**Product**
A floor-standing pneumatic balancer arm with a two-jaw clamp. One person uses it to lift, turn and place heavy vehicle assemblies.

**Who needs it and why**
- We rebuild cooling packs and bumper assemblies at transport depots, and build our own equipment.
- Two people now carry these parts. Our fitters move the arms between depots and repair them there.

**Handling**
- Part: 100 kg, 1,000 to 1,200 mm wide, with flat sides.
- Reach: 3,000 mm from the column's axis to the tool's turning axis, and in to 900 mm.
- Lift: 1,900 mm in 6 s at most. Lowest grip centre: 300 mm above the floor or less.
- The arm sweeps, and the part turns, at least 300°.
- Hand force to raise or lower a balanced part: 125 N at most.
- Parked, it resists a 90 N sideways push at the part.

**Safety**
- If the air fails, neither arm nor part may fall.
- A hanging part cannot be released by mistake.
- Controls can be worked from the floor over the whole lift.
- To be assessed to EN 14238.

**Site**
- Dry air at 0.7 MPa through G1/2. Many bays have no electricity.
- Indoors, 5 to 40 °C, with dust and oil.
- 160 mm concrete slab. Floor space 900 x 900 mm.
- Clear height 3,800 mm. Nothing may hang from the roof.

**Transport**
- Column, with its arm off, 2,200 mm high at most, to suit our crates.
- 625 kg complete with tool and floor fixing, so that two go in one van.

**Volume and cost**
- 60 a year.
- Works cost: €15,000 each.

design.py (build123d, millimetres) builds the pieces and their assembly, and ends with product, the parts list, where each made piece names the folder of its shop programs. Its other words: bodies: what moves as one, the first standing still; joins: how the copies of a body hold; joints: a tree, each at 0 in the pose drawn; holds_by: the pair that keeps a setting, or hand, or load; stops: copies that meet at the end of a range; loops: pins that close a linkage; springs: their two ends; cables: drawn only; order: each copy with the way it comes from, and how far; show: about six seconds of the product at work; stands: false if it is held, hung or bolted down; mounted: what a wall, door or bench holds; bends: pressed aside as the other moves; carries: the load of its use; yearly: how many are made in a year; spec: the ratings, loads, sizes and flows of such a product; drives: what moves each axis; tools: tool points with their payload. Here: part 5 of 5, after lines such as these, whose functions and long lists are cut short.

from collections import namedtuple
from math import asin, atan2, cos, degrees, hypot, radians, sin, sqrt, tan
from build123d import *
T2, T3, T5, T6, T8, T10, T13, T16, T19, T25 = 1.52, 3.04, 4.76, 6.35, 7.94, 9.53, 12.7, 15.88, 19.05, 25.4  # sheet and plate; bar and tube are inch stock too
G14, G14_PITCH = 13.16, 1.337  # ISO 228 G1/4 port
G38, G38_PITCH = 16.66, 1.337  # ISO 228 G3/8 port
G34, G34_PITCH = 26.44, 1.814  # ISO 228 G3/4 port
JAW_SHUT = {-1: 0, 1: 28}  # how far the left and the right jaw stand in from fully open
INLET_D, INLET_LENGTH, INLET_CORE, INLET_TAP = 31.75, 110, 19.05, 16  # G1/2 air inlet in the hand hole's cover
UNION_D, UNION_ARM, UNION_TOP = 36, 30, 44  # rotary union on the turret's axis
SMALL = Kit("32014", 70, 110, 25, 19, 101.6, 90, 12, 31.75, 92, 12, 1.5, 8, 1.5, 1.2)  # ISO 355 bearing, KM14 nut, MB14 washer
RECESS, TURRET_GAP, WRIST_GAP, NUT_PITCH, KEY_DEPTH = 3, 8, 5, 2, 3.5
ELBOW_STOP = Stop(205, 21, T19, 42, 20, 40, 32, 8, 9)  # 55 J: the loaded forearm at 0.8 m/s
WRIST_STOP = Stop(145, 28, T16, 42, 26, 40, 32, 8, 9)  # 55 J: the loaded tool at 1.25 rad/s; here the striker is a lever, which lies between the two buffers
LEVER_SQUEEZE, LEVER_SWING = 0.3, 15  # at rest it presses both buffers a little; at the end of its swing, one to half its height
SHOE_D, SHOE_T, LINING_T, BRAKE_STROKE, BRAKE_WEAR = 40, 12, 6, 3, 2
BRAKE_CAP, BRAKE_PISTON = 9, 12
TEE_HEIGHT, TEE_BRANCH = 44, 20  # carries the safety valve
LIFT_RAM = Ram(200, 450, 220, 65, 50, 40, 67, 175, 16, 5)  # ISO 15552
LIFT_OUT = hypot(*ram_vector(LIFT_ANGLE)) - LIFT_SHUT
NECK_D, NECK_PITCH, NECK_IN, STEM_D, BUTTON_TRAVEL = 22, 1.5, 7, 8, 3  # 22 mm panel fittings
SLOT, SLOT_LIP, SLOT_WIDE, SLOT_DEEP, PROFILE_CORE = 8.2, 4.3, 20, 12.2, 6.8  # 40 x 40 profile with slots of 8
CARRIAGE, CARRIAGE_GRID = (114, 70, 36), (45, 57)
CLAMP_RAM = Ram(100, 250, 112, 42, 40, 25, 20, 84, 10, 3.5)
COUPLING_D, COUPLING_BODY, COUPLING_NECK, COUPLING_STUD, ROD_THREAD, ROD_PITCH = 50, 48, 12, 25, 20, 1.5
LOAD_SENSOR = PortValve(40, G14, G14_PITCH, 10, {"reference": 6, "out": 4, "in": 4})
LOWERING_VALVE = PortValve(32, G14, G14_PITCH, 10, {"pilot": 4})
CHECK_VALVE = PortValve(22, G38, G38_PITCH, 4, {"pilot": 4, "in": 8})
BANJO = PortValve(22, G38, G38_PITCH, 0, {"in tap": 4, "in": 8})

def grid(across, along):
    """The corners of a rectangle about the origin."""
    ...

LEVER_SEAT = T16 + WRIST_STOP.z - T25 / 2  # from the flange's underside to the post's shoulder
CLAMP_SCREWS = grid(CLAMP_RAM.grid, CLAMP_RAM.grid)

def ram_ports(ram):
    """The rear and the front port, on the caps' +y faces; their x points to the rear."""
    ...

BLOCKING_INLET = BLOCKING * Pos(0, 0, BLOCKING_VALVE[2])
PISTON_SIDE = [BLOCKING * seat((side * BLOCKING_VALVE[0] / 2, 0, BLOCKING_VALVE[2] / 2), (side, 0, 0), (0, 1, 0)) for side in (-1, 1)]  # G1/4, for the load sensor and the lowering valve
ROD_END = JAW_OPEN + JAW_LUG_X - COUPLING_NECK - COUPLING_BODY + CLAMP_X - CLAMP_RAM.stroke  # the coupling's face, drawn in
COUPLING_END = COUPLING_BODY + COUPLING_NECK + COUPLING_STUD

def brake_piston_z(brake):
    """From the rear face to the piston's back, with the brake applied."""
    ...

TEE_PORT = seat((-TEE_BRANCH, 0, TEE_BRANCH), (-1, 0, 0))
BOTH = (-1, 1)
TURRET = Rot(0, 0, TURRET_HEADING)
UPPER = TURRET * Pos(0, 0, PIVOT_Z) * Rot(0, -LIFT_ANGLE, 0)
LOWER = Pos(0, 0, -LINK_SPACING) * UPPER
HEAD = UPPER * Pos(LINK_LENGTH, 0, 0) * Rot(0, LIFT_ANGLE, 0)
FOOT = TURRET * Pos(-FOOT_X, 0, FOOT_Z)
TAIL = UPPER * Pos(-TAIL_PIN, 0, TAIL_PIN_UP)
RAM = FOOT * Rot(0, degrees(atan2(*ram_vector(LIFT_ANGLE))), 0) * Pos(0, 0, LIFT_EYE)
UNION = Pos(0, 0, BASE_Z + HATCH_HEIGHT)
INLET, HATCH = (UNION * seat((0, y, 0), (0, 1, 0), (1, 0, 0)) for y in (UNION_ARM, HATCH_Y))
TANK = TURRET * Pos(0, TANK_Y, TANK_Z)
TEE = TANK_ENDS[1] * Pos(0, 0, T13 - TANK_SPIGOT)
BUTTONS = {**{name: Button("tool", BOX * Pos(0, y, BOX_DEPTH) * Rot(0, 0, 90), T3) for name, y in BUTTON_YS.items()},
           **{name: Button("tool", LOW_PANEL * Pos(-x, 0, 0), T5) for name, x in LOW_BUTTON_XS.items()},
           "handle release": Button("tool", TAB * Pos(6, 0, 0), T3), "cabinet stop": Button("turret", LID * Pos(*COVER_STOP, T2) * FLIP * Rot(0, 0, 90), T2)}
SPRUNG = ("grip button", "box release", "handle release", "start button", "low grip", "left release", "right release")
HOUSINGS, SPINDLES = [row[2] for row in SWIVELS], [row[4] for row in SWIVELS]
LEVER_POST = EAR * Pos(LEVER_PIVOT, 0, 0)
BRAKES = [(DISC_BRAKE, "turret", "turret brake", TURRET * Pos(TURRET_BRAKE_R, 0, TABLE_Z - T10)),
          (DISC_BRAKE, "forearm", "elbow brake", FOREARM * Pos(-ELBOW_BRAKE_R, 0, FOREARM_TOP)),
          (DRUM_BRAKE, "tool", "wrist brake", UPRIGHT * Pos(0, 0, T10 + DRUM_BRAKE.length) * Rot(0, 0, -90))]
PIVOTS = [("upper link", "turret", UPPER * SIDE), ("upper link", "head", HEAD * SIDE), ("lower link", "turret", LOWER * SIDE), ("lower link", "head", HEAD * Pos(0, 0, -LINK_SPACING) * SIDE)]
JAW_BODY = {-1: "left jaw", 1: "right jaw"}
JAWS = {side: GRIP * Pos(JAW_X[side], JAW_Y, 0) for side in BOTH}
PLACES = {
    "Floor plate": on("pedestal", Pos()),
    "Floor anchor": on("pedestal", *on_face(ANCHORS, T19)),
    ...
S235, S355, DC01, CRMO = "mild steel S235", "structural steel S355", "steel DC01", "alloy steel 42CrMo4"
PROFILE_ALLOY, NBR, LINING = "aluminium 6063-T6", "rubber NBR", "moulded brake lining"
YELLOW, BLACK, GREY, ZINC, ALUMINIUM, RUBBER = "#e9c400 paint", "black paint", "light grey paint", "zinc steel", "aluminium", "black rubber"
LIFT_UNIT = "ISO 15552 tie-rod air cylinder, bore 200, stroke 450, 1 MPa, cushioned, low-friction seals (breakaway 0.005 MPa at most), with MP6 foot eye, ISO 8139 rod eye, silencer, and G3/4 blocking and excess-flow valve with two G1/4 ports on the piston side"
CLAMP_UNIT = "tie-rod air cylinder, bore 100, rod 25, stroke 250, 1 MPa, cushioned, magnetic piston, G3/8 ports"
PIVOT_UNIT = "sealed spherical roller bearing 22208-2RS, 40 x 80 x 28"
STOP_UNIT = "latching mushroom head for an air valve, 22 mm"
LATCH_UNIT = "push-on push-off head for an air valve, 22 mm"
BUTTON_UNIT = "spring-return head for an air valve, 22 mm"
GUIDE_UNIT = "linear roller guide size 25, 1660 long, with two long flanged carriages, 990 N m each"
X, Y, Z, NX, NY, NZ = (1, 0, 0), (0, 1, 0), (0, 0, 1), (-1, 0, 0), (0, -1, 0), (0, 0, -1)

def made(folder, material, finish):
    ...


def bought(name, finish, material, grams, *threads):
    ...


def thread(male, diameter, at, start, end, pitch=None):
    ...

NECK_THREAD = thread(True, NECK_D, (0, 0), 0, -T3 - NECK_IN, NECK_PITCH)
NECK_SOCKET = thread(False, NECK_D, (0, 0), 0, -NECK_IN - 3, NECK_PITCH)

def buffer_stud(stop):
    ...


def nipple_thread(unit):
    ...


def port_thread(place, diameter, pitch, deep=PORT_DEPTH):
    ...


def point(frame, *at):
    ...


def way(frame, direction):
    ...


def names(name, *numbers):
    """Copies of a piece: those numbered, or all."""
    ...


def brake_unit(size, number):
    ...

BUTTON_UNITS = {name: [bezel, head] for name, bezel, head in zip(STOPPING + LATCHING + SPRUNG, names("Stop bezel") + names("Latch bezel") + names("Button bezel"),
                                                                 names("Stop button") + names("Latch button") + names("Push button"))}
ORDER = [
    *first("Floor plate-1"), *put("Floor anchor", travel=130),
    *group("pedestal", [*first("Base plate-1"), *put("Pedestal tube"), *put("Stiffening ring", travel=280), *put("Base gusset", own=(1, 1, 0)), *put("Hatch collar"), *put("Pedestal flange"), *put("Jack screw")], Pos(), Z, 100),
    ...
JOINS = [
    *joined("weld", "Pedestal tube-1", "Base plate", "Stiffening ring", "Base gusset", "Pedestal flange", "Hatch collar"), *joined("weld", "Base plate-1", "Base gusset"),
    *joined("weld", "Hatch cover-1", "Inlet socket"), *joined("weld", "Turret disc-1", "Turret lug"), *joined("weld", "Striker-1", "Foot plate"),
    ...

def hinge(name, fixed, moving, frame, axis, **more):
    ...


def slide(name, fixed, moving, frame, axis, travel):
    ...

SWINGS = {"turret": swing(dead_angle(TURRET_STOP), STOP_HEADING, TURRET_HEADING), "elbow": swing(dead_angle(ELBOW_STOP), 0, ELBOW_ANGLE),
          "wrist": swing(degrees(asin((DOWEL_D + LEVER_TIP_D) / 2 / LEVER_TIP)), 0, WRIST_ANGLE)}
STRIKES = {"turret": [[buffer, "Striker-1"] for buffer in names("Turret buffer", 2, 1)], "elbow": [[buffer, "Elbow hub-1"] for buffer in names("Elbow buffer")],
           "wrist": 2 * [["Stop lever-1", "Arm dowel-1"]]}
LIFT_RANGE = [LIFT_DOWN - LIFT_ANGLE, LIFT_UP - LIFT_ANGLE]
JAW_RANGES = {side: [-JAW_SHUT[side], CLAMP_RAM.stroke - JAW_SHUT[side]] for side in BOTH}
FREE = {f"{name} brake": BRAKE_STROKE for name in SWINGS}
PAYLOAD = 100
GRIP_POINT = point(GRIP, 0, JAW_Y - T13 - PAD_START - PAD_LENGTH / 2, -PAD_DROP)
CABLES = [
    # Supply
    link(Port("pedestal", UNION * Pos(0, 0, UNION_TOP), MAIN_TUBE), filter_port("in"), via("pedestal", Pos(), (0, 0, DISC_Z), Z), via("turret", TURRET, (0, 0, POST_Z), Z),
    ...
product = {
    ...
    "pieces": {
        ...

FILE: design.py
        "Tank tee": bought("run tee G3/8, push-in for 10 mm tube, with a G1/4 branch", "nickel", "brass", 80, thread(True, G38, (0, 0), 0, -9, G38_PITCH), port_thread(TEE_PORT, G14, G14_PITCH)),
        "Safety valve": bought("safety relief valve G1/4, opens at 0.8 MPa", "brass", "brass", 45, thread(True, G14, (0, 0), 0, -9, G14_PITCH)),
        "Tank lug": made("tank_lug", S235, YELLOW),
        "Tank bolt": {"bought": "ISO4017 M10x30"},
        "Tank nut": {"bought": "ISO7040 M10"},
        "Cabinet saddle": made("cabinet_saddle", S235, YELLOW),
        "Cabinet bar": made("cabinet_bar", S235, YELLOW),
        "Cabinet wrap": made("cabinet_wrap", DC01, YELLOW),
        "Cabinet panel": made("cabinet_panel", DC01, YELLOW),
        "Cabinet cover": made("cabinet_cover", DC01, YELLOW),
        "Gauge": bought("pressure gauge 50 mm, 0 to 1 MPa, G1/4 at the back", "black plastic", "steel", 95, thread(True, G14, (0, 0), 0, -T2 - 10, G14_PITCH)),
        "Gauge socket": bought("push-in fitting, G1/4 female for 6 mm tube", "nickel", "brass", 28, thread(False, G14, (0, 0), 0, 13, G14_PITCH)),
        "Cover nut": {"bought": "CLINCH M5"},
        "Cover screw": {"bought": "ISO7380 M5x10"},
        "Sleeve grommet": bought("rubber grommet for a 34 mm hole", RUBBER, "rubber", 5),
        "Tube grommet": bought("rubber grommet for a 26 mm hole", RUBBER, "rubber", 4),
        "Valve plate": made("valve_plate", "aluminium 6061-T6", ALUMINIUM),
        "Cabinet screw": {"bought": "ISO4762 M8x16"},
        "Filter regulator": bought("air service unit G1/2, 1 MPa: lock-out valve, filter-regulator with gauge, and mist separator", GREY, "aluminium", 1900),
        "Filter nut": {"bought": "CLINCH M5"},
        "Filter screw": {"bought": "ISO4762 M5x12"},
        "Relay": bought("precision pneumatic relay (volume booster) G3/4, 1:1, with full-flow exhaust", GREY, "aluminium", 1100, thread(True, G34, (0, 0), 0, -14, G34_PITCH)),
        "Manifold": bought("air manifold, 9 ports, with non-return valve and one port ahead of it", ALUMINIUM, "aluminium", 680),
        "Supply monitor": bought("pressure sequence valve 3/2, normally closed, set to 0.55 MPa", GREY, "aluminium", 200),
        "Load sensor": bought("differential pressure valve 3/2 on a G1/4 sensing nipple, opens 0.04 MPa under its reference", GREY, "aluminium", 190, nipple_thread(LOAD_SENSOR)),
        "Lowering valve": bought("air-piloted 2/2 valve on a G1/4 nipple, normally closed, with exhaust throttle and hand button", GREY, "aluminium", 70, nipple_thread(LOWERING_VALVE)),
        "Dump valve": bought("air-piloted 3/2 valve G1/4, normally closed, with full-flow exhaust", GREY, "aluminium", 170),
        "Memory valve": bought("air-piloted 5/2 memory valve M5, detented, reset dominant", GREY, "aluminium", 130),
        "Two-pressure valve": bought("two-pressure (AND) valve M5", GREY, "aluminium", 45),
        "Pilot valve": bought("air-piloted 3/2 selector valve G1/8, two pilots, detented", GREY, "aluminium", 180),
        "Delay valve": bought("pneumatic on-delay valve 3/2, 0.25 to 5 s, quick reset", GREY, "aluminium", 140),
        "Cabinet connector": bought("multi-tube connector, 10 lines", "black plastic", "PBT", 230),
        "Tool connector": bought("multi-tube connector, 10 lines", "black plastic", "PBT", 230),
        "Clamp valve": bought("air-piloted 5/3 valve G1/4, spring-centred, exhaust centre, with a meter-in throttle on each outlet", GREY, "aluminium", 330),
        "Clamp regulator": bought("air pressure regulator G1/4, set to 0.4 MPa", GREY, "aluminium", 190),
        "Grip sensor": bought("pressure sequence valve 3/2, normally closed, set to 0.35 MPa", GREY, "aluminium", 200),
        "Hold valve": bought("air-piloted 3/2 valve M5, normally open", GREY, "aluminium", 70),
        "Shuttle valve": bought("shuttle (OR) valve M5", GREY, "aluminium", 45),
        "Valve screw": {"bought": "ISO4762 M5x12"},
        "Balance regulator": bought("precision air regulator 0.01 to 0.8 MPa, panel mount", GREY, "aluminium", 280, thread(True, NECK_D, (0, 0), 0, 11, NECK_PITCH)),
        "Regulator knob": bought("regulator knob with panel nut M22", "black plastic", "PA6", 12, thread(False, NECK_D, (0, 0), 0, 9.8, NECK_PITCH)),
        "Link tube": made("link_tube", S355, YELLOW),
        "Link boss": made("link_boss", S355, YELLOW),
        "Tail plate": made("tail_plate", S355, YELLOW),
        "Tail tie": made("tail_tie", S235, YELLOW),
        "Pivot bearing outer": bought(PIVOT_UNIT, "steel", "steel", 420),
        "Pivot bearing inner": bought(PIVOT_UNIT, "steel", "steel", 150),
        "Pivot sleeve": made("pivot_sleeve", "aluminium 6061-T6", ALUMINIUM),
        "Pivot spacer": made("pivot_spacer", S355, "steel"),
        "Pivot pin": made("pivot_pin", CRMO, "steel"),
        "Pin washer": made("pin_washer", S235, ZINC),
        "Pin screw": {"bought": "ISO4762 M12x25"},
        "Lift cylinder caps": bought(LIFT_UNIT, BLACK, "aluminium", 18500, port_thread(BLOCKING_INLET, G34, G34_PITCH, 18), *[port_thread(port, G14, G14_PITCH) for port in PISTON_SIDE]),
        "Lift cylinder barrel": bought(LIFT_UNIT, ALUMINIUM, "aluminium", 4350),
        "Lift cylinder rod": bought(LIFT_UNIT, "chrome", "steel", 11500),
        "Tail pin": made("tail_pin", CRMO, "steel"),
        "Foot pin": made("foot_pin", CRMO, "steel"),
        "Eye spacer": made("eye_spacer", S235, ZINC),
        "Eye washer": made("eye_washer", S235, ZINC),
        "Eye screw": {"bought": "ISO4762 M10x20"},
        "Head cheek": made("head_cheek", S355, YELLOW),
        "Top deck": made("top_deck", S355, YELLOW),
        "Middle deck": made("middle_deck", S355, YELLOW),
        "Elbow lug": made("elbow_lug", S355, YELLOW),
        "Elbow buffer": bought("rubber stop buffer 40 x 32 with M8 stud, 55 J", RUBBER, "rubber NR", 70, buffer_stud(ELBOW_STOP)),
        "Elbow housing": made("elbow_housing", S355, YELLOW),
        "Elbow disc": made("elbow_disc", S235, YELLOW),
        "Elbow screw": {"bought": "ISO10642 M10x40"},
        "Elbow cap": made("elbow_cap", "aluminium 6061-T6", YELLOW),
        "Cap screw": {"bought": "ISO4762 M6x40"},
        "Elbow spindle": made("elbow_spindle", CRMO, "steel"),
        "Arm bearing cup": bought("tapered roller bearing 32014, 70 x 110 x 25", "steel", "steel", 290),
        "Arm bearing cone": bought("tapered roller bearing 32014, 70 x 110 x 25", "steel", "steel", 560),
        "Arm seal": bought("radial lip seal 90 x 110 x 12", RUBBER, "rubber NBR", 55),
        "Arm tab washer": bought("tab washer MB14", "steel", "steel", 33),
        "Arm locknut": bought("locknut KM14, M70 x 2", "steel", "steel", 240, thread(False, SMALL.bore, (0, 0), 0, SMALL.nut_h, NUT_PITCH)),
        "Elbow hub": made("elbow_hub", S355, YELLOW),
        "Hub screw": {"bought": "ISO4762 M12x35"},
        "Forearm foot": made("forearm_foot", S355, YELLOW),
        "Foot screw": {"bought": "ISO4762 M10x30"},
        "Forearm tube": made("forearm_tube", S355, YELLOW),
        "Crank slant": made("crank_slant", S355, YELLOW),
        "Crank stub": made("crank_stub", S355, YELLOW),
        "Slot grommet": bought("oval rubber grommet for a 60 x 32 mm slot", RUBBER, "rubber", 8),
        "Arm grommet": bought("rubber grommet for a 50 mm hole", RUBBER, "rubber", 8),
        "Rear side plate": made("rear_side_plate", S235, YELLOW),
        "Crank side plate": made("crank_side_plate", S235, YELLOW),
        "Forearm cap": made("forearm_cap", S235, YELLOW),
        "Brake shelf": made("brake_shelf", S235, YELLOW),
        "Shelf rib": made("shelf_rib", S235, YELLOW),
        "Elbow brake screw": {"bought": "ISO4762 M8x20"},
        "Brake tube loop": bought("weld-on steel loop for 8 mm tube, with rounded edges", YELLOW, "mild steel", 8),
        "Forearm flange": made("forearm_flange", S235, YELLOW),
        "Wrist flange": made("wrist_flange", S235, YELLOW),
        "Wrist screw": {"bought": "ISO10642 M8x30"},
        "Wrist housing": made("wrist_housing", S355, YELLOW),
        "Arm dowel": bought("hardened dowel pin ISO 8734 20 x 45", YELLOW, "hardened steel", 110),
        "Wrist spindle": made("wrist_spindle", CRMO, "steel"),
        "Wrist bolt": {"bought": "ISO4017 M10x50"},
        "Column bolt": {"bought": "ISO4017 M10x45"},
        "Flange washer": {"bought": "ISO7089 M10"},
        "Flange nut": {"bought": "ISO7040 M10"},
        "Tool flange": made("tool_flange", S235, YELLOW),
        "Tool flange screw": {"bought": "ISO10642 M10x30"},
        "Wrist lug": made("wrist_lug", S235, YELLOW),
        "Wrist buffer": bought("rubber stop buffer 40 x 32 with M8 stud, 55 J", RUBBER, "rubber NR", 70, buffer_stud(WRIST_STOP)),
        "Lever post": made("lever_post", S355, YELLOW),
        "Stop lever": made("stop_lever", S355, ZINC),
        "Lever washer": {"bought": "ISO7089 M12"},
        "Lever screw": {"bought": "ISO4762 M12x20"},
        "Brake upright": made("brake_upright", S235, YELLOW),
        "Wrist brake screw": {"bought": "ISO4762 M8x100"},
        "Column flange": made("column_flange", S235, YELLOW),
        "Drop column": made("drop_column", S235, YELLOW),
        "Column cap": made("column_cap", S235, YELLOW),
        "Handle": made("handle", S235, YELLOW),
        "Handle stay": made("handle_stay", S235, YELLOW),
        "Box stay": made("box_stay", S235, YELLOW),
        "Valve box": made("valve_box", DC01, YELLOW),
        "Box grommet": bought("rubber grommet for a 22 mm hole", RUBBER, "rubber", 3),
        "Lid post": made("lid_post", S235, YELLOW),
        "Box lid": made("box_lid", DC01, YELLOW),
        "Lid screw": {"bought": "ISO7380 M5x12"},

        "Release tab": made("release_tab", S355, YELLOW),
        "Button panel": made("button_panel", S235, YELLOW),
        "Stop valve": bought("3/2 poppet air valve for a 22 mm button, normally open", GREY, "aluminium", 70, NECK_SOCKET),
        "Stop bezel": bought(STOP_UNIT, "black plastic", "PA6", 8, NECK_THREAD),
        "Stop button": bought(STOP_UNIT, "red plastic", "PA6", 18),
        "Latch bezel": bought(LATCH_UNIT, "black plastic", "PA6", 8, NECK_THREAD),
        "Latch button": bought(LATCH_UNIT, "black plastic", "PA6", 4),
        "Button valve": bought("3/2 poppet air valve for a 22 mm button, normally closed", GREY, "aluminium", 70, NECK_SOCKET),
        "Button bezel": bought(BUTTON_UNIT, "black plastic", "PA6", 8, NECK_THREAD),
        "Push button": bought(BUTTON_UNIT, "black plastic", "PA6", 4),
        "Rivet nut": bought("blind rivet nut M6 for a 9 mm hole", ZINC, "steel", 4, thread(False, 6, (0, 0), -5, -14)),
        "Hose clip": bought("P-clip for 24 mm conduit", "black plastic", "PA6", 7),
        "Clip screw": {"bought": "ISO7380 M6x20"},
        "Fork clip screw": {"bought": "ISO7380 M6x10"},
        "Cable tie": bought("cable tie on a self-adhesive mount", "#d8d0b0 plastic", "PA6", 1),
        "Centre plate": made("centre_plate", S235, YELLOW),
        "Plate grommet": bought("rubber grommet for a 40 mm hole", RUBBER, "rubber", 7),
        "Clamp bracket": made("clamp_bracket", S235, YELLOW),
        "Clamp rib": made("clamp_rib", S235, YELLOW),
        "Rail": made("rail", PROFILE_ALLOY, ALUMINIUM),
        "Rail nut": bought("T-slot nut M8, slot 8", ZINC, "steel", 12, thread(False, 8, (0, 0), -0.5, -SLOT_LIP - 5.5)),
        "Rail washer": {"bought": "ISO7089 M8"},
        "Rail screw": {"bought": "ISO4762 M8x20"},
        "End post": made("end_post", PROFILE_ALLOY, ALUMINIUM),
        "Profile cap": bought("end cap 40 x 40 for slot 8 profile", "black plastic", "PA6", 7),
        "Corner bracket": bought("die-cast corner bracket 76 x 76 x 38", "#55554f paint", "aluminium", 170),
        "Corner nut": bought("T-slot nut M8, slot 8", ZINC, "steel", 12, thread(False, 8, (0, 0), -0.5, -SLOT_LIP - 5.5)),
        "Corner washer": {"bought": "ISO7089 M8"},
        "Corner screw": {"bought": "ISO4762 M8x20"},
        "Guide": bought(GUIDE_UNIT, "#77787a steel", "steel", 5100),
        "Guide nut": bought("T-slot nut M6, slot 8", ZINC, "steel", 13, thread(False, 6, (0, 0), -0.5, -SLOT_LIP - 5.5)),
        "Guide screw": {"bought": "ISO4762 M6x25"},
        "Carriage": bought(GUIDE_UNIT, "steel", "steel", 910, *[thread(False, 8, at, CARRIAGE[2], CARRIAGE[2] - 14) for at in grid(*CARRIAGE_GRID)]),
        "Clamp cylinder caps": bought(CLAMP_UNIT, BLACK, "aluminium", 2900, *[thread(False, 10, at, 0, 22) for at in CLAMP_SCREWS], *[port_thread(port, G38, G38_PITCH) for port in ram_ports(CLAMP_RAM)]),
        "Clamp cylinder barrel": bought(CLAMP_UNIT, ALUMINIUM, "aluminium", 890),
        "Clamp cylinder screw": {"bought": "ISO4762 M10x30"},
        "Check valve": bought("pilot-operated check valve, banjo type G3/8, with hand bleed", "black plastic", "aluminium", 70, nipple_thread(CHECK_VALVE)),
        "Banjo fitting": bought("double banjo fitting G3/8, push-in for 8 and 4 mm tube", "nickel", "brass", 70, nipple_thread(BANJO)),
        "Stroke sensor": bought("pneumatic proximity valve 3/2, normally closed, with a clamp for a 10 mm tie rod", "black plastic", "PA6", 25),
        "Clamp cylinder rod": bought(CLAMP_UNIT, "chrome", "steel", 2000, thread(True, ROD_THREAD, (0, 0), ROD_END - 12, ROD_END + 22, ROD_PITCH)),
        "Jam nut": {"bought": "ISO4035 M20x1.5"},
        "Coupling": bought("floating rod coupling M20 x 1.5", "blackened steel", "steel", 600, thread(False, ROD_THREAD, (0, 0), 0, 25, ROD_PITCH),
                           thread(True, ROD_THREAD, (0, 0), COUPLING_BODY + COUPLING_NECK, COUPLING_END, ROD_PITCH)),
        "Jaw lug": made("jaw_lug", S235, YELLOW),
        "Jaw plate": made("jaw_plate", S355, YELLOW),
        "Carriage screw": {"bought": "ISO10642 M8x25"},
        "Jaw arm": made("jaw_arm", S355, YELLOW),
        "Arm cap": made("arm_cap", S235, YELLOW),
        "Outer gusset": made("outer_gusset", S235, YELLOW),
        "Inner gusset": made("inner_gusset", S235, YELLOW),
        "Pad plate": made("pad_plate", S235, YELLOW),
        "Ledge": made("ledge", S235, YELLOW),
        "Pad backing": made("pad_backing", NBR, RUBBER),
        "Pad": made("pad", NBR, RUBBER),
        "Pad sleeve": bought("spacer sleeve 8.4 x 12 x 10", ZINC, "steel", 5),
        "Pad washer": {"bought": "ISO7089 M8"},
        "Pad screw": {"bought": "ISO7380 M8x25"},
    },
    "bodies": {body: [f"{name}-{k}" for name, copies in PLACES.items() for k, (owner, _) in enumerate(copies, 1) if owner == body]
               for body in ("pedestal", "turret", "upper link", "lower link", "lift barrel", "lift rod", "head", "forearm", "tool", "stop lever", *JAW_BODY.values(), *FREE, *BUTTONS)},
    "joins": JOINS,
    "joints": [
        hinge("turret", "pedestal", "turret", SPINDLES[0], Z, range=SWINGS["turret"], after={"turret brake": BRAKE_STROKE}, holds_by=["Disc lining-1", "Turret disc-1"]),
        hinge("lift", "turret", "upper link", UPPER, NY, range=LIFT_RANGE),
        # The next three hinges and the stroke only follow the lift, through the two loops.
        hinge("lower link", "turret", "lower link", LOWER, NY),
        hinge("head", "upper link", "head", HEAD, NY),
        hinge("cylinder foot", "turret", "lift barrel", FOOT, NY),
        slide("cylinder stroke", "lift barrel", "lift rod", RAM, Z, [-LIFT_OUT, LIFT_RAM.stroke - LIFT_OUT]),
        # To fold the forearm right back, the operator turns the gripper so that it passes the post.
        hinge("elbow", "head", "forearm", SPINDLES[1], Z, range=SWINGS["elbow"], after={"elbow brake": BRAKE_STROKE, "wrist brake": BRAKE_STROKE, "wrist": -90}, holds_by=["Disc lining-2", "Elbow disc-1"]),
        hinge("wrist", "forearm", "tool", SPINDLES[2], NZ, range=SWINGS["wrist"], after={"wrist brake": BRAKE_STROKE}, holds_by=["Drum lining-1", "Wrist housing-1"]),
        hinge("stop lever", "tool", "stop lever", LEVER_POST * Pos(0, 0, LEVER_SEAT), Z, range=[-LEVER_SWING, LEVER_SWING], holds_by=["Wrist buffer-1", "Stop lever-1"]),
        *[slide(JAW_BODY[side], "tool", JAW_BODY[side], JAWS[side], (-side, 0, 0), JAW_RANGES[side]) for side in BOTH],
        *[slide(moving, fixed, moving, place, Z, [0, BRAKE_STROKE]) for _, fixed, moving, place in BRAKES],
        *[{**slide(name, body, name, place, NZ, [0, BUTTON_TRAVEL]), "holds_by": "hand" if name in SPRUNG else BUTTON_UNITS[name]} for name, (body, place, _) in BUTTONS.items()],
    ],
    "loops": [{"between": ["lower link", "head"], "at": point(PIVOTS[3][2]), "axis": way(TURRET, NY)},
              {"between": ["lift rod", "upper link"], "at": point(TAIL), "axis": way(TURRET, NY)}],
    "stops": [*[{"joint": name, "at": end, "between": pair} for name, limits in SWINGS.items() for end, pair in zip(limits, STRIKES[name])],
              *[{"joint": JAW_BODY[side], "at": end, "between": [f"Clamp cylinder rod-{k}", f"Clamp cylinder caps-{k}"]} for k, side in enumerate(BOTH, 1) for end in JAW_RANGES[side]],
              *[{"joint": name, "at": end, "between": unit} for name, unit in BUTTON_UNITS.items() for end in (0, BUTTON_TRAVEL)]],
    "bends": [[buffer, "Stop lever-1"] for buffer in names("Wrist buffer")],
    "springs": [{"copy": copy, "from": [fixed, point(place, 0, 0, -BRAKE_CAP)], "to": [moving, point(place, 0, 0, -brake_piston_z(brake))]}
                for copy, (brake, fixed, moving, place) in zip([*names("Disc brake spring"), "Drum brake spring-1"], BRAKES)],
    # Lift: 30160 mm2 on a lever of 372 at least gives 7850 N m at 0.7 MPa with the links level; rated at 80% of that. Lever and load shorten alike as they swing.
    # One pressure balances the arm within 2% over the lift, which leaves up to 75 N for the hand at full load.
    # The lift's brake is its blocking valve, which shuts the air in the cylinder
    # Jaws: 7360 mm2 at 0.4 MPa, and at the full 0.7; the pads hold 2900 N at a friction of 0.5.
    # The swivels have no drives. Their brakes hold 360, 300 and 70 N m at a friction of 0.45; the forces below are those of the air that releases them, at 0.55 and 0.7 MPa.
    "drives": [{"joint": "lift", "by": ["Lift cylinder barrel-1", "Lift cylinder rod-1"], "rated": 6280, "peak": 7850, "speed": 15, "brake": True},
               *[{"joint": JAW_BODY[side], "by": [f"Clamp cylinder barrel-{k}", f"Clamp cylinder rod-{k}"], "rated": 2900, "peak": 5150, "speed": 100} for k, side in enumerate(BOTH, 1)],
               *[{"joint": f"{name} brake", "by": brake_unit(size, k)[:2], "rated": round(0.55 * area), "peak": round(0.7 * area), "speed": 30}
                 for name, size, k, area in (("turret", "Disc", 1, 9070), ("elbow", "Disc", 2, 9070), ("wrist", "Drum", 1, 5600))]],
    "tools": [{"on": "Centre plate-1", "at": GRIP_POINT, "payload_kg": PAYLOAD}],
    "carries": [{"on": names("Pad plate"), "newtons": 9.81 * PAYLOAD}],
    "stands": False,
    "mounted": ["Floor plate-1", *names("Floor anchor")],
    "cables": CABLES,
    "order": ORDER,
    "show": [{"move": {"start button": BUTTON_TRAVEL}, "seconds": 0.2},
             {"move": {"start button": 0, "brake button": BUTTON_TRAVEL, **FREE}, "seconds": 0.3},
             {"move": {"lift": -14, "elbow": -20, "wrist": 15}, "seconds": 1.1},
             {"move": {"grip button": BUTTON_TRAVEL, "left jaw": 200, "right jaw": 200 - JAW_SHUT[1]}, "seconds": 1},
             {"move": {"grip button": 0}, "seconds": 0.2},
             {"move": {"lift": 28, "turret": 35, "elbow": 25, "wrist": -35}, "seconds": 1.7},
             {"move": {"lift": -8, "turret": 50, "elbow": 10, "wrist": -50}, "seconds": 1.1},
             {"move": {"box release": BUTTON_TRAVEL, "handle release": BUTTON_TRAVEL}, "seconds": 0.2},
             {"move": {"left jaw": 0, "right jaw": 0}, "seconds": 0.8},
             {"move": {"box release": 0, "handle release": 0, "lift": 0, "turret": 0, "elbow": 0, "wrist": 0}, "seconds": 1.4}],
    "spec": {"grams": 625000, "size": [None, None, 2200], "mates": [["Inlet socket-1", "G1/2"]], "loads": [{"in": "Tank shell-1", "bar": 8}],
             "flows": [{"of": "air", "bar": 7, "in": point(INLET, 0, 0, INLET_LENGTH + 20), "out": point(UNION, 0, 0, UNION_TOP - 5), "bore": 11},
                       {"of": "air", "bar": 7, "in": point(TEE, 0, 0, TEE_HEIGHT - 5), "out": point(TANK, 0, 0, -T13), "bore": 6}]},
}
